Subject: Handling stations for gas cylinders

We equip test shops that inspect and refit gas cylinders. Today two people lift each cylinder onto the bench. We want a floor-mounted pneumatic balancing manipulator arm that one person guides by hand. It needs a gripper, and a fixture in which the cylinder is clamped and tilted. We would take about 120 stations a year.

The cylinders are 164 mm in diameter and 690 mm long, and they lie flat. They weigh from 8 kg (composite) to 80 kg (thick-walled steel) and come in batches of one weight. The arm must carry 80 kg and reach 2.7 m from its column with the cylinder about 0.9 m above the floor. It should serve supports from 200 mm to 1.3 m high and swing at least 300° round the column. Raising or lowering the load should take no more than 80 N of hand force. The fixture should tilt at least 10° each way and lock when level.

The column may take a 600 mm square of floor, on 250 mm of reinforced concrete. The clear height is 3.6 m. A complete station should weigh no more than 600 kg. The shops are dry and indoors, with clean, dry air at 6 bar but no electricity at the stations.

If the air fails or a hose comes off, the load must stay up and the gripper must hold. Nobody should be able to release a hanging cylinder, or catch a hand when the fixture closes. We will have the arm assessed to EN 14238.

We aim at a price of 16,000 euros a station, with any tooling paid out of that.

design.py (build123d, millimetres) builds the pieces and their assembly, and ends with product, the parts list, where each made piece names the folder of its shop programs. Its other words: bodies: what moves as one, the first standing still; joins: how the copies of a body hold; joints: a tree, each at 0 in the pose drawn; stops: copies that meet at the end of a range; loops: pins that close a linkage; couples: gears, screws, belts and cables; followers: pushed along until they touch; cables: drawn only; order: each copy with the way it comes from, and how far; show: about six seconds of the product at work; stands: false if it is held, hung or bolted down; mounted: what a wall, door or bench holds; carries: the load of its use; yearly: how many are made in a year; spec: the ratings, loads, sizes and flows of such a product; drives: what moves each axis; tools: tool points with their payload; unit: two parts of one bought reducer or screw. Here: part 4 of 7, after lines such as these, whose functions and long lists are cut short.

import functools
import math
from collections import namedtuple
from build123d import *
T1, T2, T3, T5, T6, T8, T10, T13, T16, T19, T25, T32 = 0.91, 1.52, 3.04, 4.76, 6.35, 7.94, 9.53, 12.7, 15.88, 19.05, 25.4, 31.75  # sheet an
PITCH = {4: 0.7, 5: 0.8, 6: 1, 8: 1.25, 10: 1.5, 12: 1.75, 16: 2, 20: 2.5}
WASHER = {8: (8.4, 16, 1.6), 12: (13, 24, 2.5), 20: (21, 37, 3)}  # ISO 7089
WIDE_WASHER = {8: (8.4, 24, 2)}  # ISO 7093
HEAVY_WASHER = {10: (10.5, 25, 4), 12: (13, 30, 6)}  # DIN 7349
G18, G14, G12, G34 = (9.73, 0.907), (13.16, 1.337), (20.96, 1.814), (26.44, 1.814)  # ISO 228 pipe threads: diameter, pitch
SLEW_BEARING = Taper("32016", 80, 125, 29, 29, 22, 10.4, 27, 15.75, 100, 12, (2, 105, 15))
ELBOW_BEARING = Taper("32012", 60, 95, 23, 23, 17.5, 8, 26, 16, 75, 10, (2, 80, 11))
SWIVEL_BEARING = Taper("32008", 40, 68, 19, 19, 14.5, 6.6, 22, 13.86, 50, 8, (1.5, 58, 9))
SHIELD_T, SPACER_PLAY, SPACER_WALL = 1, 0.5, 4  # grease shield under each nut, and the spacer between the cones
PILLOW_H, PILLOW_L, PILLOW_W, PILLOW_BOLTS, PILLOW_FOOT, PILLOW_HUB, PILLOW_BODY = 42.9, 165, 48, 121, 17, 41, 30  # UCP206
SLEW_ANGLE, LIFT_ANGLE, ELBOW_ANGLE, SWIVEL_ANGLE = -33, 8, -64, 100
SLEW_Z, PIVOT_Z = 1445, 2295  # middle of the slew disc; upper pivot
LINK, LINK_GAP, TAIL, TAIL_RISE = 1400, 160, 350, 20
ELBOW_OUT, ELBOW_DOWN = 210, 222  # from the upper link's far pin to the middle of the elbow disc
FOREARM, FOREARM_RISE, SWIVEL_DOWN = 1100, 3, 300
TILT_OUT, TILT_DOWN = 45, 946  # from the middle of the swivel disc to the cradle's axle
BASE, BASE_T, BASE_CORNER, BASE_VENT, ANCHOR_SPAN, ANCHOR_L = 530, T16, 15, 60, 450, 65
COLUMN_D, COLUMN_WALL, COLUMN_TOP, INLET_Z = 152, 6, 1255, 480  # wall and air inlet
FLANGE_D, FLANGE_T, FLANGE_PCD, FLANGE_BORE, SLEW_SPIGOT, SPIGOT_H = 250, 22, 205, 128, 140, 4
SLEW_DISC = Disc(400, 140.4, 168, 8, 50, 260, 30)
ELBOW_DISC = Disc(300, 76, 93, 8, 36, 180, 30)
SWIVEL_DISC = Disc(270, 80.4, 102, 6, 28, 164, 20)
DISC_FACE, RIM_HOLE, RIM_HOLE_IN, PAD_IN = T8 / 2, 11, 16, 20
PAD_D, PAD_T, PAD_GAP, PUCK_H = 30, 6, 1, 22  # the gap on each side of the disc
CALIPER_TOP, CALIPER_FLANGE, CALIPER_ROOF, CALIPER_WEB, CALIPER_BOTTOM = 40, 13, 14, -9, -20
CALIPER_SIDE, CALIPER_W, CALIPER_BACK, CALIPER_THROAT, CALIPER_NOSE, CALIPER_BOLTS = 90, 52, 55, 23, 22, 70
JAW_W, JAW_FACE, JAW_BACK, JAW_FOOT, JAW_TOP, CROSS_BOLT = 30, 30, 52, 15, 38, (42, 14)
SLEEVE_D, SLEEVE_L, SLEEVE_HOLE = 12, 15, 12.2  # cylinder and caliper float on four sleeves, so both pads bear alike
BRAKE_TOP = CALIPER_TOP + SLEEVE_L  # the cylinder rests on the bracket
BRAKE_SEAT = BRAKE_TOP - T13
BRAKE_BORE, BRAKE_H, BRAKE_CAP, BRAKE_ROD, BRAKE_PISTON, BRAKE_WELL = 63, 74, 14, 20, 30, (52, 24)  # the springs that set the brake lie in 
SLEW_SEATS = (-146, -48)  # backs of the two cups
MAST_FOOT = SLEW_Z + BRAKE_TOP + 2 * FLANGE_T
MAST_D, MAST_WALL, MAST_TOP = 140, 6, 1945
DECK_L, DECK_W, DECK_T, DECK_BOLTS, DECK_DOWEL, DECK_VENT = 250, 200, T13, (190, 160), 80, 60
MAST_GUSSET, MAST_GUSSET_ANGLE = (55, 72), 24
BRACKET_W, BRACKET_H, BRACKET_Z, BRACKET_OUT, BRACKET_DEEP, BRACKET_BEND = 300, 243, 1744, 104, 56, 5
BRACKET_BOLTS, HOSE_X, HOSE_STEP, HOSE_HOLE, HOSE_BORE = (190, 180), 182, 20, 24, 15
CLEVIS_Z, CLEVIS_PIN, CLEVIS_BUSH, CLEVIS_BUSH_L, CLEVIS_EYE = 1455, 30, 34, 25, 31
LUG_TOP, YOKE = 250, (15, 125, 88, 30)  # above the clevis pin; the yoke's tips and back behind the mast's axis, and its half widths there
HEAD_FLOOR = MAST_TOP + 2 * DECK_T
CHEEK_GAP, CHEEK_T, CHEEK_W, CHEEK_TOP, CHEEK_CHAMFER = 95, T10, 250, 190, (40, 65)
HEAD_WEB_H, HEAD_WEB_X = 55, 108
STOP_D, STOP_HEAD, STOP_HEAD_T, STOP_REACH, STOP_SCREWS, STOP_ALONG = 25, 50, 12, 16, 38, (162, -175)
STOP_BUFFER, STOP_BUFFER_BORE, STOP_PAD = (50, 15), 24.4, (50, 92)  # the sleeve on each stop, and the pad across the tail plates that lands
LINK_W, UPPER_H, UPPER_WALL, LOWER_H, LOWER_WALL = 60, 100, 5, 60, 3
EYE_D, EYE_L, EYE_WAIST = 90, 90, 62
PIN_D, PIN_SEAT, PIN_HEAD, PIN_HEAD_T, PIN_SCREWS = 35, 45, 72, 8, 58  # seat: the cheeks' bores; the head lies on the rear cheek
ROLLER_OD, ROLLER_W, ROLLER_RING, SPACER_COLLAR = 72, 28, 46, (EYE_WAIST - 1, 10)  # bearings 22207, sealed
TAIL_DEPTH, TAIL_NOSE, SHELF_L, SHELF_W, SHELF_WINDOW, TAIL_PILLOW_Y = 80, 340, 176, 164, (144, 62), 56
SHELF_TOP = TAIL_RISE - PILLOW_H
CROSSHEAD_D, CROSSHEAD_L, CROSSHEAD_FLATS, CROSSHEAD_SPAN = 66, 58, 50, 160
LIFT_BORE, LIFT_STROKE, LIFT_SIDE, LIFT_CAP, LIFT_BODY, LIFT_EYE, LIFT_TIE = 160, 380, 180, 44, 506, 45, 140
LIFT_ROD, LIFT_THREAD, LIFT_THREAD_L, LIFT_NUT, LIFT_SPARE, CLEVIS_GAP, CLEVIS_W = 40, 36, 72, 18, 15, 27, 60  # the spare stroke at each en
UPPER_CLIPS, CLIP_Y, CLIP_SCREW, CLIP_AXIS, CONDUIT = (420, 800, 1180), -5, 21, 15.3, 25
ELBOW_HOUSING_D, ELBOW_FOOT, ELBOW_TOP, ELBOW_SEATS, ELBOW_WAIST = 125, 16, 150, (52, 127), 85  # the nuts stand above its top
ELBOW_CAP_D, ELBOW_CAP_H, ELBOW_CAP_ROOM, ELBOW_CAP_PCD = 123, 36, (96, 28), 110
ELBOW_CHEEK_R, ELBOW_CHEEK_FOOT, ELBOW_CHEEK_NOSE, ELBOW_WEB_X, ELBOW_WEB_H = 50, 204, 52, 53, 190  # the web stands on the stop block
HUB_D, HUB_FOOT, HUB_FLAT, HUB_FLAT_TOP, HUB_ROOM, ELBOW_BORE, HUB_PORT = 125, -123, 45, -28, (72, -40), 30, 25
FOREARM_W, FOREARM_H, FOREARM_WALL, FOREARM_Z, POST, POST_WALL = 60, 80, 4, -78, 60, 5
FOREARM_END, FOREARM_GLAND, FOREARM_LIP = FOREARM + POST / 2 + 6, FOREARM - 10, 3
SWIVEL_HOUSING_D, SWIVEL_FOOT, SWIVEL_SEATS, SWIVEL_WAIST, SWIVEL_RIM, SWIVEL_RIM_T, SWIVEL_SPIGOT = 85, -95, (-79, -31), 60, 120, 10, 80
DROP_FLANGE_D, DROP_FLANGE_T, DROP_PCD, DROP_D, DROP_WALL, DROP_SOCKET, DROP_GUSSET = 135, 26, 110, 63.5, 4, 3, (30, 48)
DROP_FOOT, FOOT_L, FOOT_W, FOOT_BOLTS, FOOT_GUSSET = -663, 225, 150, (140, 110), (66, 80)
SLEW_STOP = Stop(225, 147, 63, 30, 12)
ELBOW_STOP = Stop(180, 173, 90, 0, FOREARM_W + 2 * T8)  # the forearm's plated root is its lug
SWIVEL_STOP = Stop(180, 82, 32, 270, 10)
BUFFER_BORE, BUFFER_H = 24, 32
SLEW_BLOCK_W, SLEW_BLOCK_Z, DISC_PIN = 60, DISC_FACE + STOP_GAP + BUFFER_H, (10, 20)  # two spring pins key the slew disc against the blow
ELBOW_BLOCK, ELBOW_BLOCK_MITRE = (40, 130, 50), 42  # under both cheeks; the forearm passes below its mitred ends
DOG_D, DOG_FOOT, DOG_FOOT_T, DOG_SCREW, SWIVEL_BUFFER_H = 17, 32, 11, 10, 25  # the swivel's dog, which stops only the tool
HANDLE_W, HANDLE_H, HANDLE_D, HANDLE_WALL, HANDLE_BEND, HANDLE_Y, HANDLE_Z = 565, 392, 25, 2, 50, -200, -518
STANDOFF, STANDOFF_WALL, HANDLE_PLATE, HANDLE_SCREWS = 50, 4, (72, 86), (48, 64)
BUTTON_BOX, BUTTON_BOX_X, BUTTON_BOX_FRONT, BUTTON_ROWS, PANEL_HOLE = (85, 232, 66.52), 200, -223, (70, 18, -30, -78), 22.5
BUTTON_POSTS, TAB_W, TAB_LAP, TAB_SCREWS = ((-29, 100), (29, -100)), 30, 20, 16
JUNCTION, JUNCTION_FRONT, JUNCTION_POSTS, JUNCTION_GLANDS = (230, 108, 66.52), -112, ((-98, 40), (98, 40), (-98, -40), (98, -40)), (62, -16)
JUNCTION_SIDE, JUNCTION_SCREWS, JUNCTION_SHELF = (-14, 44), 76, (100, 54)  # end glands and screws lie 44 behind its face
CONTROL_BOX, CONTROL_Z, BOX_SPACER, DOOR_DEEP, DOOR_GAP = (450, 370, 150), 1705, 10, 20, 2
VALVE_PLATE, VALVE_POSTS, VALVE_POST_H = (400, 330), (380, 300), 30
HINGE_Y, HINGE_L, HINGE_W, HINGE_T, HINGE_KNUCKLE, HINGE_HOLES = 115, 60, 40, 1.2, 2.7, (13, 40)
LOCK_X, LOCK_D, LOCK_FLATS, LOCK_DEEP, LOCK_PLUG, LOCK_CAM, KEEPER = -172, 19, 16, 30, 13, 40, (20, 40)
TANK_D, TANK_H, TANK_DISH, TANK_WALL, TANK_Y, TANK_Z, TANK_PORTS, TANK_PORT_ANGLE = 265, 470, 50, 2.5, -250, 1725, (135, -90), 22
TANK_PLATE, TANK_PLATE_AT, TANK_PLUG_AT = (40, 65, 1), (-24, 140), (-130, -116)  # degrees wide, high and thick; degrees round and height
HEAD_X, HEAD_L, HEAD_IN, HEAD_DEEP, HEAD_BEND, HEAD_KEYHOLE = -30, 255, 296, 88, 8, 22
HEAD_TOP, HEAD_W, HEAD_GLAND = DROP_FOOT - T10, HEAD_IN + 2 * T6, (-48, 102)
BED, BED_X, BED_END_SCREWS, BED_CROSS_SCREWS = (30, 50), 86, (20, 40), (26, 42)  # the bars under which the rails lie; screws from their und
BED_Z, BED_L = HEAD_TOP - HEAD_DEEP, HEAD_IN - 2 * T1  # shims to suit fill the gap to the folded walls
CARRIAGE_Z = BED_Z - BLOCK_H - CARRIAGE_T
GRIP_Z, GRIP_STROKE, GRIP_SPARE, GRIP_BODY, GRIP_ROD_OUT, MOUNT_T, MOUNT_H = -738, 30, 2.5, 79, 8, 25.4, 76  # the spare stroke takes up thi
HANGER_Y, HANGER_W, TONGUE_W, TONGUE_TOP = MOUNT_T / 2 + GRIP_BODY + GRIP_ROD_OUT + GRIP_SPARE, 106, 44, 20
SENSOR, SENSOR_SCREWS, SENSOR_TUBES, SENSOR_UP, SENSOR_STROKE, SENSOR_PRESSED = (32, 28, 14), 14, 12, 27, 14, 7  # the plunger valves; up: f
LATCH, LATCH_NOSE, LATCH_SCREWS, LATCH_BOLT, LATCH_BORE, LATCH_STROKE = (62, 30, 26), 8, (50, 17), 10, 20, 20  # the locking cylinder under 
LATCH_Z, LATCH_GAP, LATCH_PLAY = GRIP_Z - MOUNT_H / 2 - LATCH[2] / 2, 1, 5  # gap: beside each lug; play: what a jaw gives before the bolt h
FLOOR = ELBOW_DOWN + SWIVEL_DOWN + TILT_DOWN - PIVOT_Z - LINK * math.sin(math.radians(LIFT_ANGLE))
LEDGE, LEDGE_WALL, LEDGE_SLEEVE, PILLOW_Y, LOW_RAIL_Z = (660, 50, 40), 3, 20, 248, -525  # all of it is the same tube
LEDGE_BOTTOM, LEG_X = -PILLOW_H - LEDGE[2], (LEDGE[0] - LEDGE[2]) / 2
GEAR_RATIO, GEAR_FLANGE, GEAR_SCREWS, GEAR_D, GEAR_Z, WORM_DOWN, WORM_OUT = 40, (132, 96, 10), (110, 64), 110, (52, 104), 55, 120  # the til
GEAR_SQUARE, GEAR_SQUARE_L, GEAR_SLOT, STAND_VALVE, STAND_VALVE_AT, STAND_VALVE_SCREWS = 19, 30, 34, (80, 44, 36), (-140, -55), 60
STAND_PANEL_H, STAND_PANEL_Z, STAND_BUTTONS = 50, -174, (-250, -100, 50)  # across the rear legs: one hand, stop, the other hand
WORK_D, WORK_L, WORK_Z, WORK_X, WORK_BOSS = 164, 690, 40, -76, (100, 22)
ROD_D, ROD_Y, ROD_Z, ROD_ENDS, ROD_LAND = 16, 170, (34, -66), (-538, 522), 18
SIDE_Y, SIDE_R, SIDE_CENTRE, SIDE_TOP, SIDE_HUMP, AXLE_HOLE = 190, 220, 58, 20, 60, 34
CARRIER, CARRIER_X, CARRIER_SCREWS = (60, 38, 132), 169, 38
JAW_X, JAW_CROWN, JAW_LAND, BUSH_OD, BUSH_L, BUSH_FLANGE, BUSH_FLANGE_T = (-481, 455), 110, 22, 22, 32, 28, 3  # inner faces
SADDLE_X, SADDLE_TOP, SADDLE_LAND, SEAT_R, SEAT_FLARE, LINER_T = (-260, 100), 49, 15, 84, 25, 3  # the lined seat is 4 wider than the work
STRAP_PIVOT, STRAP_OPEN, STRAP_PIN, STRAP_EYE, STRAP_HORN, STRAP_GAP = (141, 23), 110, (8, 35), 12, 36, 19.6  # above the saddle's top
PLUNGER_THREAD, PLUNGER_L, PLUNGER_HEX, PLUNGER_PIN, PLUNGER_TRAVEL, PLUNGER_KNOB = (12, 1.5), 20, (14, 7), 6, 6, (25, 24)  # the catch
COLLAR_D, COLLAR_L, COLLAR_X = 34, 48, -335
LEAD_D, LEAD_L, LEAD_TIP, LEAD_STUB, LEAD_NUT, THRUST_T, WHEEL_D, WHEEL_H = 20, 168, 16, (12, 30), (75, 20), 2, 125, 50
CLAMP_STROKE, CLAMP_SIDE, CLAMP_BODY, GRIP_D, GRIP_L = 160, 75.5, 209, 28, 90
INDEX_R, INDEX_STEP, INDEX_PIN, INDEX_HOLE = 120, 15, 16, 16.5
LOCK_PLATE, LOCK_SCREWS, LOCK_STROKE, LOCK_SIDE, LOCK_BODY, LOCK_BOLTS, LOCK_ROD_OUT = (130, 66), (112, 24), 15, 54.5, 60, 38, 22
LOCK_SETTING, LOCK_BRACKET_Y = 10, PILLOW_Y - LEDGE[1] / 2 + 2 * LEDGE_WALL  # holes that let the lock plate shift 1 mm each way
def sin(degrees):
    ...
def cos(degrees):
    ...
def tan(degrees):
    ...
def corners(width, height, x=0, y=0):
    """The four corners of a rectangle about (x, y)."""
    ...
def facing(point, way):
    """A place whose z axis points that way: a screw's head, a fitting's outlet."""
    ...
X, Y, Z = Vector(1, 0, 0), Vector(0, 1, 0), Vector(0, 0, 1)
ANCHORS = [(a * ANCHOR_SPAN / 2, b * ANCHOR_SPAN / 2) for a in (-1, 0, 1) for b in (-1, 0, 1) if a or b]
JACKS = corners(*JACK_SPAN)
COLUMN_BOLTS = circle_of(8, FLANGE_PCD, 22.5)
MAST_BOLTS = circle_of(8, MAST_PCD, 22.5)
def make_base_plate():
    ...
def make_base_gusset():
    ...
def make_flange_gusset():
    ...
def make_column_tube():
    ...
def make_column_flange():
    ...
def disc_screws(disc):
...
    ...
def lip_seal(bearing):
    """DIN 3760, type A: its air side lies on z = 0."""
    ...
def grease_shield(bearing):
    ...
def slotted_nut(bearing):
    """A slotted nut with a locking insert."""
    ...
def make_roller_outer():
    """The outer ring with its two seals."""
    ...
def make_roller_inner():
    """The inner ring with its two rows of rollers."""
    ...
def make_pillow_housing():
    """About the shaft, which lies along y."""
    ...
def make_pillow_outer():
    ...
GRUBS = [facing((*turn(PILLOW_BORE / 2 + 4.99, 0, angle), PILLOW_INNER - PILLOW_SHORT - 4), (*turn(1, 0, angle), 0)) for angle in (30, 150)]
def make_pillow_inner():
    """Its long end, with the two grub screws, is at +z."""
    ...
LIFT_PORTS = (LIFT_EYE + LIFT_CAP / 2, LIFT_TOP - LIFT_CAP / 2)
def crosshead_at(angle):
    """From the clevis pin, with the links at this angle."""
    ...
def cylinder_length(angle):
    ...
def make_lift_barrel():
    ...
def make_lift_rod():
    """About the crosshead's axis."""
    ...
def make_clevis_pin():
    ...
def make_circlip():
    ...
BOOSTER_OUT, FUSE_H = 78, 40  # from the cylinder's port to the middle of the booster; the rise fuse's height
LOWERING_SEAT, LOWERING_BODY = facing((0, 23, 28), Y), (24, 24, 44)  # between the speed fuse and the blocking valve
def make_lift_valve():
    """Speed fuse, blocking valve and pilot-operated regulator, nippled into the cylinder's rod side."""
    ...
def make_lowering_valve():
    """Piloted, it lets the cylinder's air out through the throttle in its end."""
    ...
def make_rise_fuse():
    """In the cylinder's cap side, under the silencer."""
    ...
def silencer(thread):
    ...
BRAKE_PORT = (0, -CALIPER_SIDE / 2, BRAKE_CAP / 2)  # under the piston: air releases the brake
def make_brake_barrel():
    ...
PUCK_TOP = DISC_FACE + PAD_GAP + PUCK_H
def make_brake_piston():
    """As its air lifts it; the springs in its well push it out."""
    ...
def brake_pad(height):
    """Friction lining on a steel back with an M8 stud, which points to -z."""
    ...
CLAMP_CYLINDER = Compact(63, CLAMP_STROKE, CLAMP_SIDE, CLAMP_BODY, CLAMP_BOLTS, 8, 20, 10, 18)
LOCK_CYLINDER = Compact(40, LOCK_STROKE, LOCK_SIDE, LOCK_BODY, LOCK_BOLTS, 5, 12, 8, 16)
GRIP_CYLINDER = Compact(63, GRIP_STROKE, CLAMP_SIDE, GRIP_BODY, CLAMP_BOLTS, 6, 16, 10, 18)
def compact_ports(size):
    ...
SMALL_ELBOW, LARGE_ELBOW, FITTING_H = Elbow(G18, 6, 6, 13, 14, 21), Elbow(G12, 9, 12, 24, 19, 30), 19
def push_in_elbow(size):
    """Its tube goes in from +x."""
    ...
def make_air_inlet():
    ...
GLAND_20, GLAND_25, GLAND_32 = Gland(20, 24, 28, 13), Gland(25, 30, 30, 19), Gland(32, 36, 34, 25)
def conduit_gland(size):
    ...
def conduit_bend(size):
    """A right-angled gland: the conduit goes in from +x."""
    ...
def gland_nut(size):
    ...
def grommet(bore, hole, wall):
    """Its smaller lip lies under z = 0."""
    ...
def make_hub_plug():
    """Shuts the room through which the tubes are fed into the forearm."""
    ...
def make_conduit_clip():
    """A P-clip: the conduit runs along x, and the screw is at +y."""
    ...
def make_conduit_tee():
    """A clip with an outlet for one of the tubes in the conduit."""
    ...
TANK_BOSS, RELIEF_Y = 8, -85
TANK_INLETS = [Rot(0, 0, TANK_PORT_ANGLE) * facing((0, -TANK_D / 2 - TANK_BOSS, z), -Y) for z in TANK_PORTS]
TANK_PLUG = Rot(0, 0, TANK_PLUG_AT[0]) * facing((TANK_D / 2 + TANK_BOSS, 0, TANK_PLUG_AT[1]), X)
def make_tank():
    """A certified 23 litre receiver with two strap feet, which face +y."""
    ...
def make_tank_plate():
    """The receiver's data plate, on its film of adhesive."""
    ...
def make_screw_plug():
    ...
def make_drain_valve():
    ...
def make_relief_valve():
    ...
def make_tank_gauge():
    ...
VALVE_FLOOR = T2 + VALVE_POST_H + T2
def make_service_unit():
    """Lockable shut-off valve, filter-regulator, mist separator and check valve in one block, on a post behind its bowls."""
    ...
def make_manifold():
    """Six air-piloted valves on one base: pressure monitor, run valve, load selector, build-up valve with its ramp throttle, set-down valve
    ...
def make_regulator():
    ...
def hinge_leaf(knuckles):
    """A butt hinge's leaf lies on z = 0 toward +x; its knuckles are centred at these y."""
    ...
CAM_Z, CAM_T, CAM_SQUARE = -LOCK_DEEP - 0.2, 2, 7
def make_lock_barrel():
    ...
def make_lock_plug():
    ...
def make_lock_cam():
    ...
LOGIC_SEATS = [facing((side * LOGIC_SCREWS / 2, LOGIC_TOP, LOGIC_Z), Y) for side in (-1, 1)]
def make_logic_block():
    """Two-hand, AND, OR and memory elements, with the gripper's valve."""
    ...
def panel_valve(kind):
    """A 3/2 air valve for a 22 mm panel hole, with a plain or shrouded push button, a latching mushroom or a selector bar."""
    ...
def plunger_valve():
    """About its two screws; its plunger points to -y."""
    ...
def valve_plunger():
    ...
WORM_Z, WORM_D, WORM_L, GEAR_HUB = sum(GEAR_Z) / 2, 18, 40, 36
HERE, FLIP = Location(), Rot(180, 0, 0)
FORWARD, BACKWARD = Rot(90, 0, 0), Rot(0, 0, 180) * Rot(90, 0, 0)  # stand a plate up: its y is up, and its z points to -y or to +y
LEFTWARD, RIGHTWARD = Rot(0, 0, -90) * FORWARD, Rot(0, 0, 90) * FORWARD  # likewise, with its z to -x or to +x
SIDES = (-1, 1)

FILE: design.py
OUTWARD = {-1: FORWARD, 1: BACKWARD}

SLEW = Pos(0, 0, SLEW_Z)
MAST = Rot(0, 0, SLEW_ANGLE)
HEAD = MAST * Pos(0, 0, PIVOT_Z)
UPPER = HEAD * Rot(0, -LIFT_ANGLE, 0)
LOWER = HEAD * Pos(0, 0, -LINK_GAP) * Rot(0, -LIFT_ANGLE, 0)
ELBOW = HEAD * Pos(LINK * cos(LIFT_ANGLE), 0, LINK * sin(LIFT_ANGLE))
ELBOW_AXIS = ELBOW * Pos(ELBOW_OUT, 0, -ELBOW_DOWN)
FORE = ELBOW_AXIS * Rot(0, 0, ELBOW_ANGLE)
FORE_TUBE = FORE * Pos(0, 0, FOREARM_Z) * Rot(0, -FOREARM_RISE, 0)
SWIVEL = FORE * Pos(FOREARM, 0, -SWIVEL_DOWN)
TOOL = SWIVEL * Rot(0, 0, SWIVEL_ANGLE)
CRADLE = TOOL * Pos(TILT_OUT, 0, -TILT_DOWN)
CLEVIS = MAST * Pos(-TAIL, 0, CLEVIS_Z)
CYLINDER = CLEVIS * Rot(0, math.degrees(math.atan2(*crosshead_at(LIFT_ANGLE))), 0)
CROSSHEAD = CYLINDER * Pos(0, 0, cylinder_length(LIFT_ANGLE))
LIFT_VALVE = CYLINDER * Pos(0, LIFT_SIDE / 2, LIFT_PORTS[1]) * BACKWARD * Rot(0, 0, -90)
LOWERING_VALVE = LIFT_VALVE * LOWERING_SEAT
RISE_FUSE = CYLINDER * facing((0, LIFT_SIDE / 2, LIFT_PORTS[0]), Y)
HEAD_WEBS = [MAST * Pos(side * HEAD_WEB_X, 0, HEAD_FLOOR + HEAD_WEB_H / 2) * way for side, way in zip(SIDES, (LEFTWARD, RIGHTWARD))]
LOW_STOP_VALVE = MAST * Pos(HEAD_WEB_X + T10, 0, LOW_STOP_Z) * RIGHTWARD * Rot(0, 0, 180)
PLUNGER_TIP = facing((0, -SENSOR_UP, SENSOR[2] / 2), Y)  # on a plunger valve, as it lies pressed
LOW_STOP_PLUNGER = LOW_STOP_VALVE * PLUNGER_TIP * Pos(0, 0, -SENSOR_PRESSED)

PIVOTS = [HEAD, HEAD * Pos(0, 0, -LINK_GAP), ELBOW, ELBOW * Pos(0, 0, -LINK_GAP)]
HALF_PIVOTS = [pivot * OUTWARD[side] for pivot in PIVOTS for side in SIDES]
PIN_HEADS = [pivot * BACKWARD * Pos(0, 0, CHEEK_OUT) for pivot in PIVOTS]
STOP_SEATS = [HEAD * Pos(x, side * CHEEK_OUT, z) * OUTWARD[side] for side in SIDES for x, z in LIFT_STOPS]
TAIL_PILLOWS = [UPPER * Pos(-TAIL, side * TAIL_PILLOW_Y, TAIL_RISE) for side in SIDES]
CRADLE_PILLOWS = [CRADLE * Pos(0, side * PILLOW_Y, 0) for side in SIDES]
PILLOW_WASHERS = [pillow * Pos(side * span / 2, 0, PILLOW_FOOT - PILLOW_H) for pair, span in ((TAIL_PILLOWS, TAIL_BOLT_SPAN), (CRADLE_PILLOWS, PILLOW_BOLTS)) for pillow in pair for side in SIDES]
PILLOW_RINGS = [pillow * OUTWARD[side] for pair in (TAIL_PILLOWS, CRADLE_PILLOWS) for pillow, side in zip(pair, SIDES)]

SLEW_CUPS = [SLEW * Pos(0, 0, SLEW_SEATS[0]) * FLIP, SLEW * Pos(0, 0, SLEW_SEATS[1])]
ELBOW_CUPS = [ELBOW_AXIS * Pos(0, 0, ELBOW_SEATS[0]) * FLIP, ELBOW_AXIS * Pos(0, 0, ELBOW_SEATS[1])]
SWIVEL_CUPS = [TOOL * Pos(0, 0, SWIVEL_SEATS[0]) * FLIP, TOOL * Pos(0, 0, SWIVEL_SEATS[1])]
DOGS = [MAST * SLEW * dog_place(SLEW_STOP, SLEW_BLOCK_Z), ELBOW_AXIS * dog_place(ELBOW_STOP, ELBOW_DOWN - ELBOW_CHEEK_FOOT - ELBOW_BLOCK[2]), SWIVEL * dog_place(SWIVEL_STOP, BRAKE_SEAT)]
BRAKES = [frame * Pos(pad_radius(disc), 0, 0) for frame, disc in ((MAST * SLEW, SLEW_DISC), (ELBOW_AXIS, ELBOW_DISC), (SWIVEL, SWIVEL_DISC))]
BRAKE_BOLTS = [brake * Pos(x, y, 0) for brake in BRAKES for x, y in corners(CALIPER_BOLTS, CALIPER_BOLTS)]
BRAKE_FITTINGS = [brake * Pos(0, 0, BRAKE_TOP) * facing(BRAKE_PORT, -Y) * Rot(0, 0, 90) for brake in BRAKES]

BRACKETS = [MAST * Pos(0, side * BRACKET_OUT, BRACKET_Z) * OUTWARD[-side] for side in SIDES]
TANK = MAST * Pos(0, TANK_Y, TANK_Z)
TANK_ELBOWS = [TANK * inlet for inlet in TANK_INLETS]
BOX = MAST * Pos(0, BRACKET_OUT + BOX_SPACER, CONTROL_Z) * BACKWARD
DOOR = BOX * Pos(0, 0, CONTROL_BOX[2] + DOOR_GAP + DOOR_DEEP) * Rot(0, 180, 0)
DOOR_LOCK = DOOR * Pos(-LOCK_X, 0, 0) * FLIP
HINGES = [BOX * Pos(CONTROL_BOX[0] / 2, y, DOOR_SEAM) * Rot(0, 90, 0) * Rot(0, 0, angle) for angle in (0, 180) for y in (-HINGE_Y, HINGE_Y)]
ARM_OUTLET = BOX * facing((ARM_GLAND[0], CONTROL_BOX[1] / 2, ARM_GLAND[1]), Y)
LIFT_OUTLET = BOX * facing((CONTROL_BOX[0] / 2, *LIFT_GLAND), X)
BRAKE_OUTLET = BOX * facing((BRAKE_GLAND[0], -CONTROL_BOX[1] / 2, BRAKE_GLAND[1]), -Y) * Rot(0, 0, -90)
LOW_STOP_OUTLET = BOX * facing((LOW_STOP_GLAND[0], CONTROL_BOX[1] / 2, LOW_STOP_GLAND[1]), Y)
ELBOW_INLET = ELBOW_AXIS * Pos(0, 0, ELBOW_TOP + ELBOW_CAP_H)
FOREARM_OUTLET = FORE_TUBE * Pos(along_forearm(FOREARM_GLAND), 0, FOREARM_H / 2) * Rot(0, 0, 90)
CLIPS = [UPPER * Pos(x, CLIP_Y, UPPER_H / 2) for x in UPPER_CLIPS]
AIR_INLET = facing((0, COLUMN_D / 2, BASE_T + INLET_Z), Y)

STANDOFF_AXIS = TOOL * Pos(0, 0, HANDLE_Z) * Rot(0, 0, -90)
HANDLE = TOOL * Pos(0, HANDLE_Y, HANDLE_Z)
TABS = [HANDLE * Rot(0, 0, angle) * Pos(0, 0, z) for angle in (180, 0) for z in (-BUTTON_BOX[1] / 2 - T3, BUTTON_BOX[1] / 2)]
TAB_HEADS = [tab * Pos(x, y, 0) * (Pos(0, 0, T3) if k % 2 else FLIP) for k, tab in enumerate(TABS) for x, y in TAB_SPOTS]
BUTTON_BOXES = [TOOL * Pos(side * BUTTON_BOX_X, BUTTON_BOX_FRONT, HANDLE_Z) * BACKWARD for side in SIDES]
BUTTONS = [box * Pos(0, y, 0) * Rot(0, 180, 0) for box in BUTTON_BOXES for y in BUTTON_ROWS]
BUTTON_INLETS = [box * facing((0, BUTTON_BOX[1] / 2, BUTTON_GLAND_Z), Y) for box in BUTTON_BOXES]
JUNCTION_BOX = TOOL * Pos(0, JUNCTION_FRONT, HANDLE_Z + STANDOFF / 2 + T5 + JUNCTION[1] / 2) * BACKWARD
JUNCTION_OUTLETS = [JUNCTION_BOX * Pos(-side * JUNCTION_GLANDS[0], JUNCTION_GLANDS[1], 0) * Rot(0, 180, 0) * Rot(0, 0, 90 + side * 30) for side in SIDES]
JUNCTION_ENDS = [JUNCTION_BOX * facing((-side * JUNCTION[0] / 2, *JUNCTION_SIDE), -X * side) for side in SIDES]
JUNCTION_FEET = [JUNCTION_BOX * facing((x, -JUNCTION[1] / 2, JUNCTION_SIDE[1]), -Y) for x, _ in JUNCTION_SPOTS]
BOX_POSTS = [box * Pos(x, y, 0) for box, posts in ((BUTTON_BOXES[0], BUTTON_POSTS), (BUTTON_BOXES[1], BUTTON_POSTS), (JUNCTION_BOX, JUNCTION_POSTS)) for x, y in posts]

TOOL_HEAD = TOOL * Pos(HEAD_X, 0, HEAD_TOP)
HEAD_INLET = TOOL_HEAD * Pos(*HEAD_GLAND, 0)
GRIP = TOOL * Pos(HEAD_X, 0, 0)
BEDS = [GRIP * Pos(side * BED_X, 0, BED_Z) * Rot(0, 0, 90) for side in SIDES]
RESTS = [GRIP * Pos(side * (BED_X + BED[0] / 2), 0, WORK_TOP) * way for side, way in zip(SIDES, (LEFTWARD, RIGHTWARD))]
PART_VALVE = RESTS[1] * Pos(0, SENSOR_UP, T19)
PART_PLUNGER = PART_VALVE * PLUNGER_TIP
LATCH_BARREL = GRIP * Pos(LATCH_NOSE, 0, LATCH_Z)
BOLT_TIP = GRIP * facing((LATCH_TIP, 0, LATCH_Z), X)
SHUT_VALVE = GRIP * Pos(SHUT_VALVE_X, 0, LATCH_Z + SENSOR[2] / 2) * FLIP * Rot(0, 0, 90)
SHUT_PLUNGER, SHUT_SPACER = SHUT_VALVE * PLUNGER_TIP, (LATCH[2] - SENSOR[2]) / 2
SENSOR_SPOTS = [Pos(side * SENSOR_SCREWS / 2, 0, 0) for side in SIDES]
GRIP_BARRELS = [GRIP * Pos(0, side * (MOUNT_T / 2 + GRIP_BODY), GRIP_Z) * OUTWARD[side] * Rot(0, 0, -90 * side) for side in SIDES]
GRIP_PORTS = sorted(side * (MOUNT_T / 2 + GRIP_BODY + z) for side in SIDES for _, _, z in compact_ports(GRIP_CYLINDER))
GRIP_FITTINGS = [GRIP * facing((-CLAMP_SIDE / 2, y, GRIP_Z), -X) * Rot(0, 0, -90) for y in GRIP_PORTS]
CARRIAGES = [GRIP * Pos(0, 0, CARRIAGE_Z) * Rot(0, 0, angle) for angle in (180, 0)]
HANGERS = [GRIP * Pos(0, side * HANGER_Y, WORK_AXIS) * OUTWARD[side] for side in SIDES]
CHECK_VALVES = TOOL_HEAD * Pos(CHECK_BLOCK_SCREWS[0][0], -HEAD_W / 2, -sum(z for _, z in CHECK_BLOCK_SCREWS) / 2) * FORWARD

LEGS = [CRADLE * Pos(end * LEG_X, side * PILLOW_Y, FLOOR) * Rot(0, 0, 90 - 90 * end) for side in SIDES for end in SIDES]
LEDGES = [pillow * Pos(0, 0, -PILLOW_H - LEDGE[2] / 2) for pillow in CRADLE_PILLOWS]
GEARBOX = CRADLE * Pos(0, GEAR_FACE, 0) * BACKWARD
WORM = GEARBOX * facing((0, -WORM_DOWN, WORM_Z), X)
STAND_VALVES = GEARBOX * Pos(STAND_VALVE_AT)
STAND_PANEL = CRADLE * Pos(0, PILLOW_Y + LEDGE[1] / 2 + T6, STAND_PANEL_Z) * FORWARD
STAND_KEYS = [STAND_PANEL * Pos(x, 0, 0) * FLIP for x in STAND_BUTTONS]
CARRIERS = [CRADLE * Rot(0, 0, angle) * Pos(side * CARRIER_X, -SIDE_Y, 0) for angle in (0, 180) for side in SIDES]
END_PLATES = [CRADLE * Pos(ROD_ENDS[0], 0, 0) * RIGHTWARD, CRADLE * Pos(ROD_ENDS[1], 0, 0) * LEFTWARD]  # inner faces: z points to the work
JAWS = [CRADLE * Pos(JAW_X[0], 0, 0) * RIGHTWARD, CRADLE * Pos(JAW_X[1], 0, 0) * LEFTWARD]
SADDLES = [CRADLE * Pos(x, 0, 0) * RIGHTWARD for x in SADDLE_X]
STRAPS = [CRADLE * Pos(x + T19 / 2, 0, SADDLE_TOP) for x in SADDLE_X]
STRAP_HINGES = [strap * Pos(0, *STRAP_PIVOT) * RIGHTWARD for strap in STRAPS]
CATCH_EYES = [strap * Pos(0, -STRAP_PIVOT[0], STRAP_PIVOT[1]) * LEFTWARD for strap in STRAPS]
LUG_FACES = (STRAP_GAP / 2, -STRAP_GAP / 2 - T8)  # on each side of a saddle's ear
CATCHES = [eye * way * Pos(0, 0, STRAP_GAP / 2 + 0.2 + PLUNGER_L) for eye, way in zip(CATCH_EYES, (HERE, FLIP))]  # their knobs point away from the gripper
COLLAR = CRADLE * Pos(COLLAR_X, -ROD_Y, ROD_Z[0]) * RIGHTWARD * Rot(0, 0, 180)
LEAD = JAWS[0] * Pos(0, WORK_Z, -T16 - THRUST_T) * FLIP
CLAMP = END_PLATES[1] * Pos(0, WORK_Z, -T16)
LOCK_SEAT = CRADLE * Pos(0, -LOCK_BRACKET_Y - T10, -INDEX_R) * FORWARD
LOCK = LOCK_SEAT * Pos(0, 0, T13) * FLIP * Rot(0, 0, -90)
WHEELS = [LEAD * Pos(0, 0, LEAD_L), WORM * Pos(0, 0, WORM_OUT)]
CLAMP_FITTINGS = [CLAMP * facing(port, Y) * Rot(0, 0, angle) for port, angle in zip(compact_ports(CLAMP_CYLINDER), (180, 90))]
LOCK_FITTINGS = [LOCK * facing(port, Y) for port in compact_ports(LOCK_CYLINDER)]
LOCK_SPOTS = [LOCK_SEAT * Pos(x, y, 0) for x, y in corners(*LOCK_SCREWS)]
CLAMP_REACH = ROD_ENDS[1] - JAW_X[1] - HEAVY_WASHER[10][2]  # of the piston rod, with the jaw open
SET_KNOB = 40  # stud of the knob that presses on the work
PRESSURE_KNOBS = [strap * Pos(0, 0, WORK_Z + WORK_D / 2 + SET_KNOB + PITCH[8] - SADDLE_TOP) for strap in STRAPS]  # one turn off the work, as the jaws are open


def ribs(radius, t, angles):
    """Gussets round a tube."""
    return [Rot(0, 0, angle) * Pos(radius, t / 2, 0) * FORWARD for angle in angles]


def pair(gap, t):
    """Two upright plates with this gap between them."""
    return [Pos(0, y, 0) * FORWARD for y in (-gap / 2, gap / 2 + t)]


def behind(cup, bearing, nuts):
    """Places behind a bearing's cone: the shield's, then the nuts'."""
    return [cup * Pos(0, 0, bearing.width + z) for z in (0, *(SHIELD_T + k * bearing.nut[2] for k in range(nuts)))]


DIAGONALS, THIN_NUT = (45, 135, 225, 315), 6

if __name__ == "__main__":
    assembly = Compound(children=[
        # pedestal
        HERE * make_base_plate(),  # Base plate-1
        Pos(0, 0, BASE_T) * make_column_tube(),  # Column tube-1
        *[Pos(0, 0, BASE_T) * place * make_base_gusset() for place in ribs(COLUMN_D / 2, T8, DIAGONALS)],  # Base gusset
        Pos(0, 0, COLUMN_TOP) * make_column_flange(),  # Column flange-1
        *[Pos(0, 0, COLUMN_TOP) * FLIP * place * make_flange_gusset() for place in ribs(COLUMN_D / 2, T8, range(0, 360, 45))],  # Flange gusset
        *[Pos(x, y, 16) * set_screw(16, 16) for x, y in JACKS],  # Jack screw
        *[Pos(x, y, ANCHOR_L) * anchor_stud(20, ANCHOR_L) for x, y in ANCHORS],  # Anchor stud
        *[Pos(x, y, BASE_T) * ring(*WASHER[20]) for x, y in ANCHORS],  # Anchor washer
        *[Pos(x, y, BASE_T + WASHER[20][2]) * nut(20) for x, y in ANCHORS],  # Anchor nut
        AIR_INLET * make_air_inlet(),  # Air inlet-1
        # slew unit
        SLEW * make_slew_housing(),  # Slew housing-1
        *[Pos(x, y, COLUMN_TOP) * FLIP * hex_bolt(16, 65) for x, y in COLUMN_BOLTS],  # Column bolt
        *[Pos(x, y, COLUMN_TOP + 2 * FLANGE_T) * nut(16) for x, y in COLUMN_BOLTS],  # Column nut
        SLEW * Pos(0, 0, -DISC_FACE) * make_slew_disc(),  # Slew disc-1
        *[SLEW * Pos(x, y, DISC_FACE) * cap_screw(8, 20) for x, y in disc_screws(SLEW_DISC)],  # Slew disc screw
        *[SLEW * Pos(x, y, DISC_FACE) * FLIP * spring_pin(*DISC_PIN) for x, y in DISC_PINS],  # Slew disc pin
        *[cup * taper_cup(SLEW_BEARING) for cup in SLEW_CUPS],  # Slew bearing cup
        *[cup * taper_cone(SLEW_BEARING) for cup in SLEW_CUPS],  # Slew bearing cone
        SLEW * make_slew_spacer(),  # Slew spacer-1
        SLEW * FLIP * lip_seal(SLEW_BEARING),  # Slew seal-1
        behind(SLEW_CUPS[0], SLEW_BEARING, 1)[0] * grease_shield(SLEW_BEARING),  # Slew shield-1
        behind(SLEW_CUPS[0], SLEW_BEARING, 1)[1] * slotted_nut(SLEW_BEARING),  # Slew nut-1
        MAST * SLEW * make_slew_spindle(),  # Slew spindle-1
        MAST * SLEW * Pos(0, 0, BRAKE_TOP) * make_spindle_flange(),  # Spindle flange-1
        # mast and head
        MAST * Pos(0, 0, MAST_FOOT - FLANGE_T) * make_mast_flange(),  # Mast flange-1
        MAST * Pos(0, 0, MAST_FOOT) * make_mast_tube(),  # Mast tube-1
        *[MAST * Pos(x, y, MAST_FOOT) * cap_screw(12, 60) for x, y in MAST_BOLTS[1:-1]],  # Mast screw
        *[MAST * Pos(x, y, MAST_FOOT) * cap_screw(12, 70) for x, y in MAST_BOLTS[::7]],  # Long mast screw
        *[MAST * SLEW * Pos(x, y, BRAKE_TOP) * FLIP * nut(12) for x, y in MAST_BOLTS[1:-1]],  # Mast nut
        *[MAST * SLEW * Pos(x, y, BRAKE_SEAT) * FLIP * nut(12) for x, y in MAST_BOLTS[::7]],  # Mast nut
        *[MAST * Pos(0, 0, z) * make_deck_plate() for z in (MAST_TOP, MAST_TOP + DECK_T)],  # Deck plate
        *[MAST * Pos(0, 0, MAST_TOP) * FLIP * place * make_mast_gusset() for place in ribs(MAST_D / 2, T8, [a + side * MAST_GUSSET_ANGLE for a in (0, 180) for side in SIDES])],  # Mast gusset
        *[bracket * make_mast_bracket() for bracket in BRACKETS],  # Mast bracket
        CLEVIS * Pos(0, T25 / 2, 0) * FORWARD * make_cylinder_lug(),  # Cylinder lug-1
        MAST * Pos(0, 0, CLEVIS_Z + LUG_TOP) * make_lug_yoke(),  # Lug yoke-1
        CLEVIS * Pos(0, CLEVIS_BUSH_L / 2, 0) * FORWARD * ring(CLEVIS_PIN + 0.03, CLEVIS_BUSH + 0.08, CLEVIS_BUSH_L),  # Clevis bush-1
        *[MAST * Pos(side * DECK_DOWEL, 0, MAST_TOP) * spring_pin(10, 24) for side in SIDES],  # Deck pin
        *[MAST * Pos(x, y, HEAD_FLOOR) * hex_bolt(16, 45) for x, y in corners(*DECK_BOLTS)],  # Deck bolt
        *[MAST * Pos(x, y, MAST_TOP) * FLIP * nut(16) for x, y in corners(*DECK_BOLTS)],  # Deck nut
        *[HEAD * place * make_head_cheek() for place in pair(CHEEK_GAP, CHEEK_T)],  # Head cheek
        *[web * make_head_web() for web in HEAD_WEBS],  # Head web
        HEAD * Pos(0, 0, CHEEK_TOP - T6) * make_head_cap(),  # Head cap-1
        *[seat * make_lift_stop() for seat in STOP_SEATS],  # Lift stop
        *[seat * Pos(0, 0, -CHEEK_T) * FLIP * ring(STOP_BUFFER_BORE, *STOP_BUFFER) for seat in STOP_SEATS],  # Lift buffer
        *[seat * Pos(0, side * STOP_SCREWS / 2, STOP_HEAD_T) * cap_screw(6, 20) for seat in STOP_SEATS for side in SIDES],  # Stop screw
        LOW_STOP_VALVE * plunger_valve(),  # Low stop valve-1
        LOW_STOP_PLUNGER * valve_plunger(),  # Low stop plunger-1
        *[LOW_STOP_VALVE * spot * Pos(0, 0, SENSOR[2]) * cap_screw(5, 25) for spot in SENSOR_SPOTS],  # Low stop screw
        # parallelogram
        UPPER * make_upper_link(),  # Upper link-1
        LOWER * make_lower_link(),  # Lower link-1
        *[link * Pos(x, 0, 0) * FORWARD * make_link_eye() for x in (0, LINK) for link in (UPPER, LOWER)],  # Link eye
        *[UPPER * place * make_tail_plate() for place in pair(LINK_W, T10)],  # Tail plate
        UPPER * Pos(-TAIL, 0, SHELF_TOP - T13) * make_tail_shelf(),  # Tail shelf-1
        *[UPPER * Pos(along, 0, -TAIL_DEPTH) * make_stop_pad() for along in STOP_ALONG],  # Stop pad
        *[half * Pos(0, 0, EYE_L / 2 - ROLLER_W) * make_roller_outer() for half in HALF_PIVOTS],  # Link bearing outer
        *[half * Pos(0, 0, EYE_L / 2 - ROLLER_W) * make_roller_inner() for half in HALF_PIVOTS],  # Link bearing inner
        *[pivot * FORWARD * make_bearing_spacer() for pivot in PIVOTS],  # Bearing spacer

        *[head * make_link_pin() for head in PIN_HEADS],  # Link pin
        *[head * Pos(x, y, PIN_HEAD_T) * button_screw(6, 16) for head in PIN_HEADS for x, y in PIN_SPOTS],  # Pin head screw
        *[pivot * FORWARD * Pos(0, 0, CHEEK_OUT) * make_pin_cap() for pivot in PIVOTS],  # Pin cap
        *[pivot * FORWARD * Pos(0, 0, CHEEK_OUT + PIN_HEAD_T) * hex_bolt(12, 25) for pivot in PIVOTS],  # Pin screw
        *[clip * make_conduit_clip() for clip in CLIPS[:2]],  # Conduit clip
        CLIPS[2] * make_conduit_tee(),  # Conduit tee-1
        *[clip * Pos(0, CLIP_SCREW, 2) * button_screw(5, 8) for clip in CLIPS],  # Clip screw
        # lift cylinder
        CYLINDER * make_lift_barrel(),  # Lift barrel-1
        CROSSHEAD * make_lift_rod(),  # Lift rod-1
        CYLINDER * Pos(0, CLEVIS_W / 2, 0) * BACKWARD * make_clevis_pin(),  # Clevis pin-1
        CYLINDER * Pos(0, -CLEVIS_W / 2 - 0.25, 0) * FORWARD * make_circlip(),  # Clevis circlip-1
        LIFT_VALVE * make_lift_valve(),  # Lift valve-1
        LOWERING_VALVE * make_lowering_valve(),  # Lowering valve-1
        LOWERING_VALVE * Pos(0, 0, LOWERING_BODY[2]) * silencer(G18),  # Lowering throttle-1
        RISE_FUSE * make_rise_fuse(),  # Rise fuse-1
        RISE_FUSE * Pos(0, 0, FUSE_H) * silencer(G34),  # Silencer-1
        CROSSHEAD * FORWARD * make_crosshead(),  # Crosshead-1
        CROSSHEAD * Pos(0, 0, CROSSHEAD_FLATS / 2) * hex_nut(LIFT_THREAD, 55, LIFT_NUT),  # Rod nut-1
        *[pillow * make_pillow_housing() for pillow in TAIL_PILLOWS],  # Tail pillow block
        *[pillow * make_pillow_housing() for pillow in CRADLE_PILLOWS],  # Cradle pillow block
        *[place * make_pillow_outer() for place in PILLOW_RINGS],  # Pillow outer ring
        *[place * make_pillow_inner() for place in PILLOW_RINGS],  # Pillow inner ring
        *[place * grub * set_screw(6, 5) for place in PILLOW_RINGS for grub in GRUBS],  # Pillow set screw
        *[seat * ring(*HEAVY_WASHER[12]) for seat in PILLOW_WASHERS],  # Pillow washer
        *[UPPER * Pos(x - TAIL, y, SHELF_TOP + PILLOW_FOOT + HEAVY_WASHER[12][2]) * cap_screw(12, 35) for x, y in TAIL_BOLTS],  # Tail screw
        # elbow and forearm
        *[ELBOW * place * make_elbow_cheek() for place in pair(CHEEK_GAP, CHEEK_T)],  # Elbow cheek
        ELBOW * facing((ELBOW_WEB_X, 0, ELBOW_WEB_H / 2 - ELBOW_CHEEK_FOOT), X) * make_elbow_web(),  # Elbow web-1
        ELBOW_AXIS * make_elbow_housing(),  # Elbow housing-1
        ELBOW_AXIS * Pos(0, 0, ELBOW_TOP) * make_elbow_cap(),  # Elbow cap-1
        *[ELBOW_INLET * Pos(x, y, 0) * cap_screw(5, 45) for x, y in ELBOW_CAP_SCREWS],  # Elbow cap screw
        *[cup * taper_cup(ELBOW_BEARING) for cup in ELBOW_CUPS],  # Elbow bearing cup
        *[cup * taper_cone(ELBOW_BEARING) for cup in ELBOW_CUPS],  # Elbow bearing cone
        ELBOW_AXIS * make_elbow_spacer(),  # Elbow spacer-1
        ELBOW_AXIS * Pos(0, 0, ELBOW_FOOT + 1) * lip_seal(ELBOW_BEARING),  # Elbow seal-1
        behind(ELBOW_CUPS[1], ELBOW_BEARING, 2)[0] * grease_shield(ELBOW_BEARING),  # Elbow shield-1
        *[place * slotted_nut(ELBOW_BEARING) for place in behind(ELBOW_CUPS[1], ELBOW_BEARING, 2)[1:]],  # Elbow nut
        FORE * make_elbow_spindle(),  # Elbow spindle-1
        FORE * Pos(0, 0, -DISC_FACE) * make_elbow_disc(),  # Elbow disc-1
        *[FORE * Pos(x, y, DISC_FACE) * cap_screw(8, 20) for x, y in disc_screws(ELBOW_DISC)],  # Elbow disc screw
        FORE * Pos(0, 0, HUB_FOOT) * make_hub_plug(),  # Hub plug-1
        FORE_TUBE * make_forearm(),  # Forearm-1
        *[FORE * Pos(HUB_FLAT, 0, HUB_PORT_Z) * place * make_root_plate() for place in pair(FOREARM_W, T8)],  # Root plate
        FORE * facing((FOREARM_END, 0, FOREARM_Z + FOREARM_END * tan(FOREARM_RISE)), X) * make_forearm_cap(),  # Forearm cap-1
        SWIVEL * Pos(0, 0, BRAKE_TOP) * make_post(),  # Post-1
        # swivel and drop tube
        SWIVEL * make_swivel_spindle(),  # Swivel spindle-1
        TOOL * make_swivel_housing(),  # Swivel housing-1
        *[cup * taper_cup(SWIVEL_BEARING) for cup in SWIVEL_CUPS],  # Swivel bearing cup
        *[cup * taper_cone(SWIVEL_BEARING) for cup in SWIVEL_CUPS],  # Swivel bearing cone
        SWIVEL * make_swivel_spacer(),  # Swivel spacer-1
        TOOL * FLIP * lip_seal(SWIVEL_BEARING),  # Swivel seal-1
        behind(SWIVEL_CUPS[0], SWIVEL_BEARING, 2)[0] * grease_shield(SWIVEL_BEARING),  # Swivel shield-1
        *[place * slotted_nut(SWIVEL_BEARING) for place in behind(SWIVEL_CUPS[0], SWIVEL_BEARING, 2)[1:]],  # Swivel nut
        TOOL * Pos(0, 0, -DISC_FACE) * make_swivel_disc(),  # Swivel disc-1
        *[TOOL * Pos(x, y, DISC_FACE) * cap_screw(6, 16) for x, y in disc_screws(SWIVEL_DISC)],  # Swivel disc screw
        TOOL * Pos(0, 0, DROP_TOP) * make_drop_flange(),  # Drop flange-1
        *[TOOL * Pos(x, y, DROP_TOP) * FLIP * cap_screw(10, 40) for x, y in DROP_SCREWS],  # Drop screw
        TOOL * Pos(0, 0, DROP_FOOT) * make_drop_tube(),  # Drop tube-1
        *[TOOL * Pos(0, 0, DROP_TOP) * FLIP * place * make_drop_gusset() for place in ribs(DROP_D / 2, T6, (0, 90, 180, 270))],  # Drop gusset
        TOOL_HEAD * make_foot_plate(),  # Foot plate-1
        *[TOOL * Pos(0, 0, DROP_FOOT) * place * make_foot_gusset() for place in ribs(DROP_D / 2, T8, DIAGONALS)],  # Foot gusset
        # brakes and swing stops
        MAST * SLEW * Pos(0, 0, BRAKE_SEAT) * make_slew_brake_bracket(),  # Slew brake bracket-1
        ELBOW_AXIS * Pos(0, 0, BRAKE_SEAT) * make_elbow_brake_bracket(),  # Elbow brake bracket-1
        SWIVEL * Pos(0, 0, BRAKE_SEAT) * make_swivel_brake_bracket(),  # Swivel brake bracket-1
        *[brake * make_caliper() for brake in BRAKES],  # Caliper
        *[brake * make_caliper_jaw() for brake in BRAKES],  # Caliper jaw
        *[brake * facing((CROSS_BOLT[0], -CALIPER_W / 2, CROSS_BOLT[1]), -Y) * hex_bolt(10, 65) for brake in BRAKES],  # Caliper bolt
        *[brake * facing((CROSS_BOLT[0], CALIPER_W / 2, CROSS_BOLT[1]), Y) * lock_nut(10) for brake in BRAKES],  # Caliper nut
        *[brake * Pos(0, 0, JAW_SEAT) * brake_pad(PAD_T) for brake in BRAKES],  # Brake pad
        *[brake * Pos(0, 0, PUCK_TOP) * FLIP * brake_pad(PUCK_H) for brake in BRAKES],  # Brake puck
        *[brake * Pos(0, 0, BRAKE_TOP) * make_brake_barrel() for brake in BRAKES],  # Brake barrel
        *[brake * Pos(0, 0, BRAKE_TOP) * make_brake_piston() for brake in BRAKES],  # Brake piston
        *[bolt * Pos(0, 0, CALIPER_TOP) * ring(8.4, SLEEVE_D, SLEEVE_L) for bolt in BRAKE_BOLTS],  # Brake sleeve
        *[bolt * Pos(0, 0, BRAKE_TOP + BRAKE_H) * cap_screw(8, 100) for bolt in BRAKE_BOLTS],  # Brake screw
        *[place * push_in_elbow(SMALL_ELBOW) for place in BRAKE_FITTINGS],  # Brake fitting
        DOGS[0] * make_slew_stop_block(),  # Slew stop block-1
        DOGS[1] * make_elbow_stop_block(),  # Elbow stop block-1
        *[dog * make_stop_dog() for dog in DOGS[:2]],  # Stop dog
        DOGS[2] * make_swivel_dog(),  # Swivel dog-1
        DOGS[2] * Pos(0, 0, T13) * cap_screw(DOG_SCREW, 35),  # Dog screw-1
        DOGS[0] * FLIP * ring(BUFFER_BORE, SLEW_STOP.buffer, BUFFER_H),  # Slew buffer-1
        DOGS[1] * FLIP * ring(BUFFER_BORE, ELBOW_STOP.buffer, BUFFER_H),  # Stop buffer-1
        DOGS[2] * FLIP * Pos(0, 0, DOG_FOOT_T) * ring(DOG_D, SWIVEL_STOP.buffer, SWIVEL_BUFFER_H),  # Swivel buffer-1
        SLEW * SLEW_LUG * make_slew_stop_lug(),  # Slew stop lug-1
        TOOL * SWIVEL_LUG * make_swivel_stop_lug(),  # Swivel stop lug-1
        # receiver
        TANK * make_tank(),  # Receiver-1
        TANK * Rot(0, 0, TANK_PLATE_AT[0] - TANK_PLATE[0] / 2) * Pos(0, 0, TANK_PLATE_AT[1] - TANK_PLATE[1] / 2) * make_tank_plate(),  # Receiver plate-1
        TANK * TANK_PLUG * make_screw_plug(),  # Receiver plug-1
        *[BRACKETS[0] * Pos(x, y, T5) * cap_screw(8, 16) for x, y in corners(*BRACKET_BOLTS)],  # Receiver screw
        *[place * push_in_elbow(LARGE_ELBOW) for place in TANK_ELBOWS],  # Receiver fitting
        TANK * Pos(0, 0, -TANK_H / 2 - TANK_BOSS) * FLIP * make_drain_valve(),  # Drain valve-1
        TANK * Pos(0, RELIEF_Y, TANK_H / 2) * make_relief_valve(),  # Relief valve-1
        TANK * Pos(0, 0, TANK_H / 2 + TANK_BOSS) * make_tank_gauge(),  # Receiver gauge-1
        # control box
        BOX * make_control_box(),  # Control box-1
        *[BOX * Pos(x, y, -BOX_SPACER) * ring(8.4, 18, BOX_SPACER) for x, y in BOX_BOLTS],  # Box spacer
        *[BOX * Pos(x, y, T2) * ring(*WIDE_WASHER[8]) for x, y in BOX_BOLTS],  # Box washer
        *[BOX * Pos(x, y, T2 + WIDE_WASHER[8][2]) * cap_screw(8, 30) for x, y in BOX_BOLTS],  # Box screw
        *[BRACKETS[1] * Pos(x, y, T5) * lock_nut(8) for x, y in corners(*BRACKET_BOLTS)],  # Box nut
        *[BOX * Pos(x, y, z) * grommet(HOSE_BORE, BOX_HOSE_HOLE, T2) for z in (0, VALVE_FLOOR - T2) for x, y in BOX_HOSES],  # Box grommet
        *[BOX * Pos(x, y, 0) * grommet(4.4, DRAIN_HOLE, T2) for x, y in DRAINS],  # Drain grommet
        MAST * facing((0, BRACKET_OUT - T5, BRACKET_Z), Y) * grommet(HOSE_BORE, HOSE_HOLE, T5),  # Bracket grommet-1
        MAST * facing((0, MAST_D / 2 - MAST_WALL - 2, BRACKET_Z), Y) * grommet(HOSE_BORE, HOSE_HOLE, MAST_WALL + 2),  # Mast grommet-1
        FORE_TUBE * Pos(BRAKE_TUBE_X, 0, FOREARM_H / 2 - FOREARM_WALL) * grommet(7, BRAKE_TUBE_HOLE, FOREARM_WALL),  # Forearm grommet-1
        *[BOX * Pos(x, y, T2) * standoff_post(6, VALVE_POST_H) for x, y in corners(*VALVE_POSTS)],  # Plate post
        *[BOX * Pos(x, y, 0) * place * button_screw(6, 10) for place in (FLIP, Pos(0, 0, VALVE_FLOOR)) for x, y in corners(*VALVE_POSTS)],  # Plate screw
        BOX * Pos(0, 0, VALVE_FLOOR - T2) * make_valve_plate(),  # Valve plate-1
        BOX * make_manifold(),  # Valve manifold-1
        *[BOX * Pos(x, y, VALVE_FLOOR) * make_regulator() for x, y in REGULATORS_AT],  # Pilot regulator
        *[BOX * Pos(x, y, VALVE_FLOOR - T2) * FLIP * button_screw(5, 10) for x, y in VALVE_SCREWS],  # Valve screw
        BOX * make_service_unit(),  # Service unit-1
        *[BOX * facing((x, -CONTROL_BOX[1] / 2, z), -Y) * button_screw(5, 8) for x, z in SERVICE_SCREWS],  # Service screw
        BOX * Pos(T2 + KEEPER[0] / 2 - CONTROL_BOX[0] / 2, 0, CONTROL_BOX[2] + DOOR_GAP + DOOR_DEEP - LOCK_DEEP) * make_lock_keeper(),  # Lock keeper-1
        DOOR * make_door(),  # Door-1
        DOOR_LOCK * make_lock_barrel(),  # Door lock-1
        DOOR_LOCK * Pos(0, 0, -T2) * FLIP * hex_nut(LOCK_D, 22, 3),  # Door lock nut-1
        DOOR_LOCK * make_lock_plug(),  # Door lock plug-1
        DOOR_LOCK * Pos(0, 0, CAM_Z) * make_lock_cam(),  # Door lock cam-1
        DOOR_LOCK * Pos(0, 0, CAM_Z - CAM_T) * FLIP * button_screw(5, 8),  # Cam screw-1
        *[hinge * hinge_leaf((-HINGE_L / 3, HINGE_L / 3)) for hinge in HINGES[:2]],  # Hinge box leaf
        *[hinge * hinge_leaf((0,)) for hinge in HINGES[2:]],  # Hinge door leaf
        *[hinge * Pos(HINGE_HOLES[0], side * HINGE_HOLES[1] / 2, HINGE_T) * make_tapping_screw() for hinge in HINGES for side in SIDES],  # Hinge screw
        # conduit glands
        FOREARM_OUTLET * conduit_bend(GLAND_32),  # Large bend gland-1
        *[place * conduit_gland(GLAND_32) for place in (LIFT_OUTLET, ELBOW_INLET, *JUNCTION_ENDS, HEAD_INLET, ARM_OUTLET)],  # Large gland
        *[place * Pos(0, 0, -T2) * FLIP * gland_nut(GLAND_32) for place in (ARM_OUTLET, LIFT_OUTLET, *JUNCTION_ENDS)],  # Large gland nut
        *[place * conduit_bend(GLAND_25) for place in JUNCTION_OUTLETS],  # Medium bend gland
        *[place * conduit_gland(GLAND_25) for place in BUTTON_INLETS],  # Medium gland
        *[place * Pos(0, 0, -T2) * FLIP * gland_nut(GLAND_25) for place in BUTTON_INLETS + JUNCTION_OUTLETS],  # Medium gland nut
        BRAKE_OUTLET * conduit_bend(GLAND_20),  # Small bend gland-1
        LOW_STOP_OUTLET * conduit_gland(GLAND_20),  # Small gland-1
        *[place * Pos(0, 0, -T2) * FLIP * gland_nut(GLAND_20) for place in (BRAKE_OUTLET, LOW_STOP_OUTLET)],  # Small gland nut
        # handlebar and its boxes
        STANDOFF_AXIS * make_standoff(),  # Standoff-1
        TOOL * Pos(0, -STANDOFF_END, HANDLE_Z) * FORWARD * make_standoff_plate(),  # Standoff plate-1
        TOOL * Pos(0, -HANDLE_BACK, HANDLE_Z) * FORWARD * make_handle_plate(),  # Handle plate-1
        *[TOOL * Pos(x, -HANDLE_BACK - T6, HANDLE_Z + z) * FORWARD * cap_screw(8, 16) for x, z in corners(*HANDLE_SCREWS)],  # Handle screw
        *[HANDLE * way * make_handle_bow() for way in (BACKWARD, FORWARD)],  # Handle bow
        HANDLE * Rot(0, 90, 0) * make_handle_upright(),  # Handle upright-1
        *[tab * make_box_tab() for tab in TABS],  # Box tab
        *[box * make_button_box() for box in BUTTON_BOXES],  # Button box
        *[box * Pos(0, 0, BUTTON_BOX[2]) * make_button_box_cover() for box in BUTTON_BOXES],  # Button box cover
        *[head * button_screw(4, 12) for head in TAB_HEADS],  # Tab screw
        *[head * Pos(0, 0, -T3 - T2) * FLIP * lock_nut(4) for head in TAB_HEADS],  # Tab nut
        BUTTONS[0] * panel_valve("button"),  # Clamp button-1
        *[place * panel_valve("selector") for place in BUTTONS[1:4]],  # Brake selector
        BUTTONS[4] * panel_valve("stop"),  # Stop button-1
        BUTTONS[5] * panel_valve("selector"),  # Hold selector-1
        *[place * panel_valve("selector") for place in BUTTONS[6:]],  # Tool selector
        *[place * Pos(0, 0, -T2) * FLIP * hex_nut(22, 26, 5) for place in BUTTONS],  # Panel nut
        JUNCTION_BOX * make_junction_box(),  # Junction box-1
        JUNCTION_BOX * Pos(0, 0, JUNCTION[2]) * make_junction_box_cover(),  # Junction box cover-1
        TOOL * Pos(0, JUNCTION_FRONT + JUNCTION_SIDE[1], HANDLE_Z + STANDOFF / 2) * make_junction_shelf(),  # Junction shelf-1
        JUNCTION_BOX * make_logic_block(),  # Logic block-1
        *[JUNCTION_BOX * seat * Pos(0, 0, T2) * button_screw(5, 10) for seat in LOGIC_SEATS],  # Logic screw
        *[foot * Pos(0, 0, T5) * cap_screw(6, 16) for foot in JUNCTION_FEET],  # Junction screw
        *[foot * Pos(0, 0, -T2) * FLIP * nut(6) for foot in JUNCTION_FEET],  # Junction nut
        *[post * Pos(0, 0, T2) * standoff_post(5, JUNCTION[2] - T2) for post in BOX_POSTS],  # Cover post
        *[post * FLIP * button_screw(5, 10) for post in BOX_POSTS],  # Post screw
        *[post * Pos(0, 0, JUNCTION[2] + T2) * button_screw(5, 10) for post in BOX_POSTS],  # Cover screw
        # gripper
        TOOL_HEAD * FLIP * make_tool_head(),  # Tool head-1
        *[TOOL_HEAD * Pos(x, y, T10) * cap_screw(10, 30) for x, y in FOOT_SPOTS],  # Foot screw
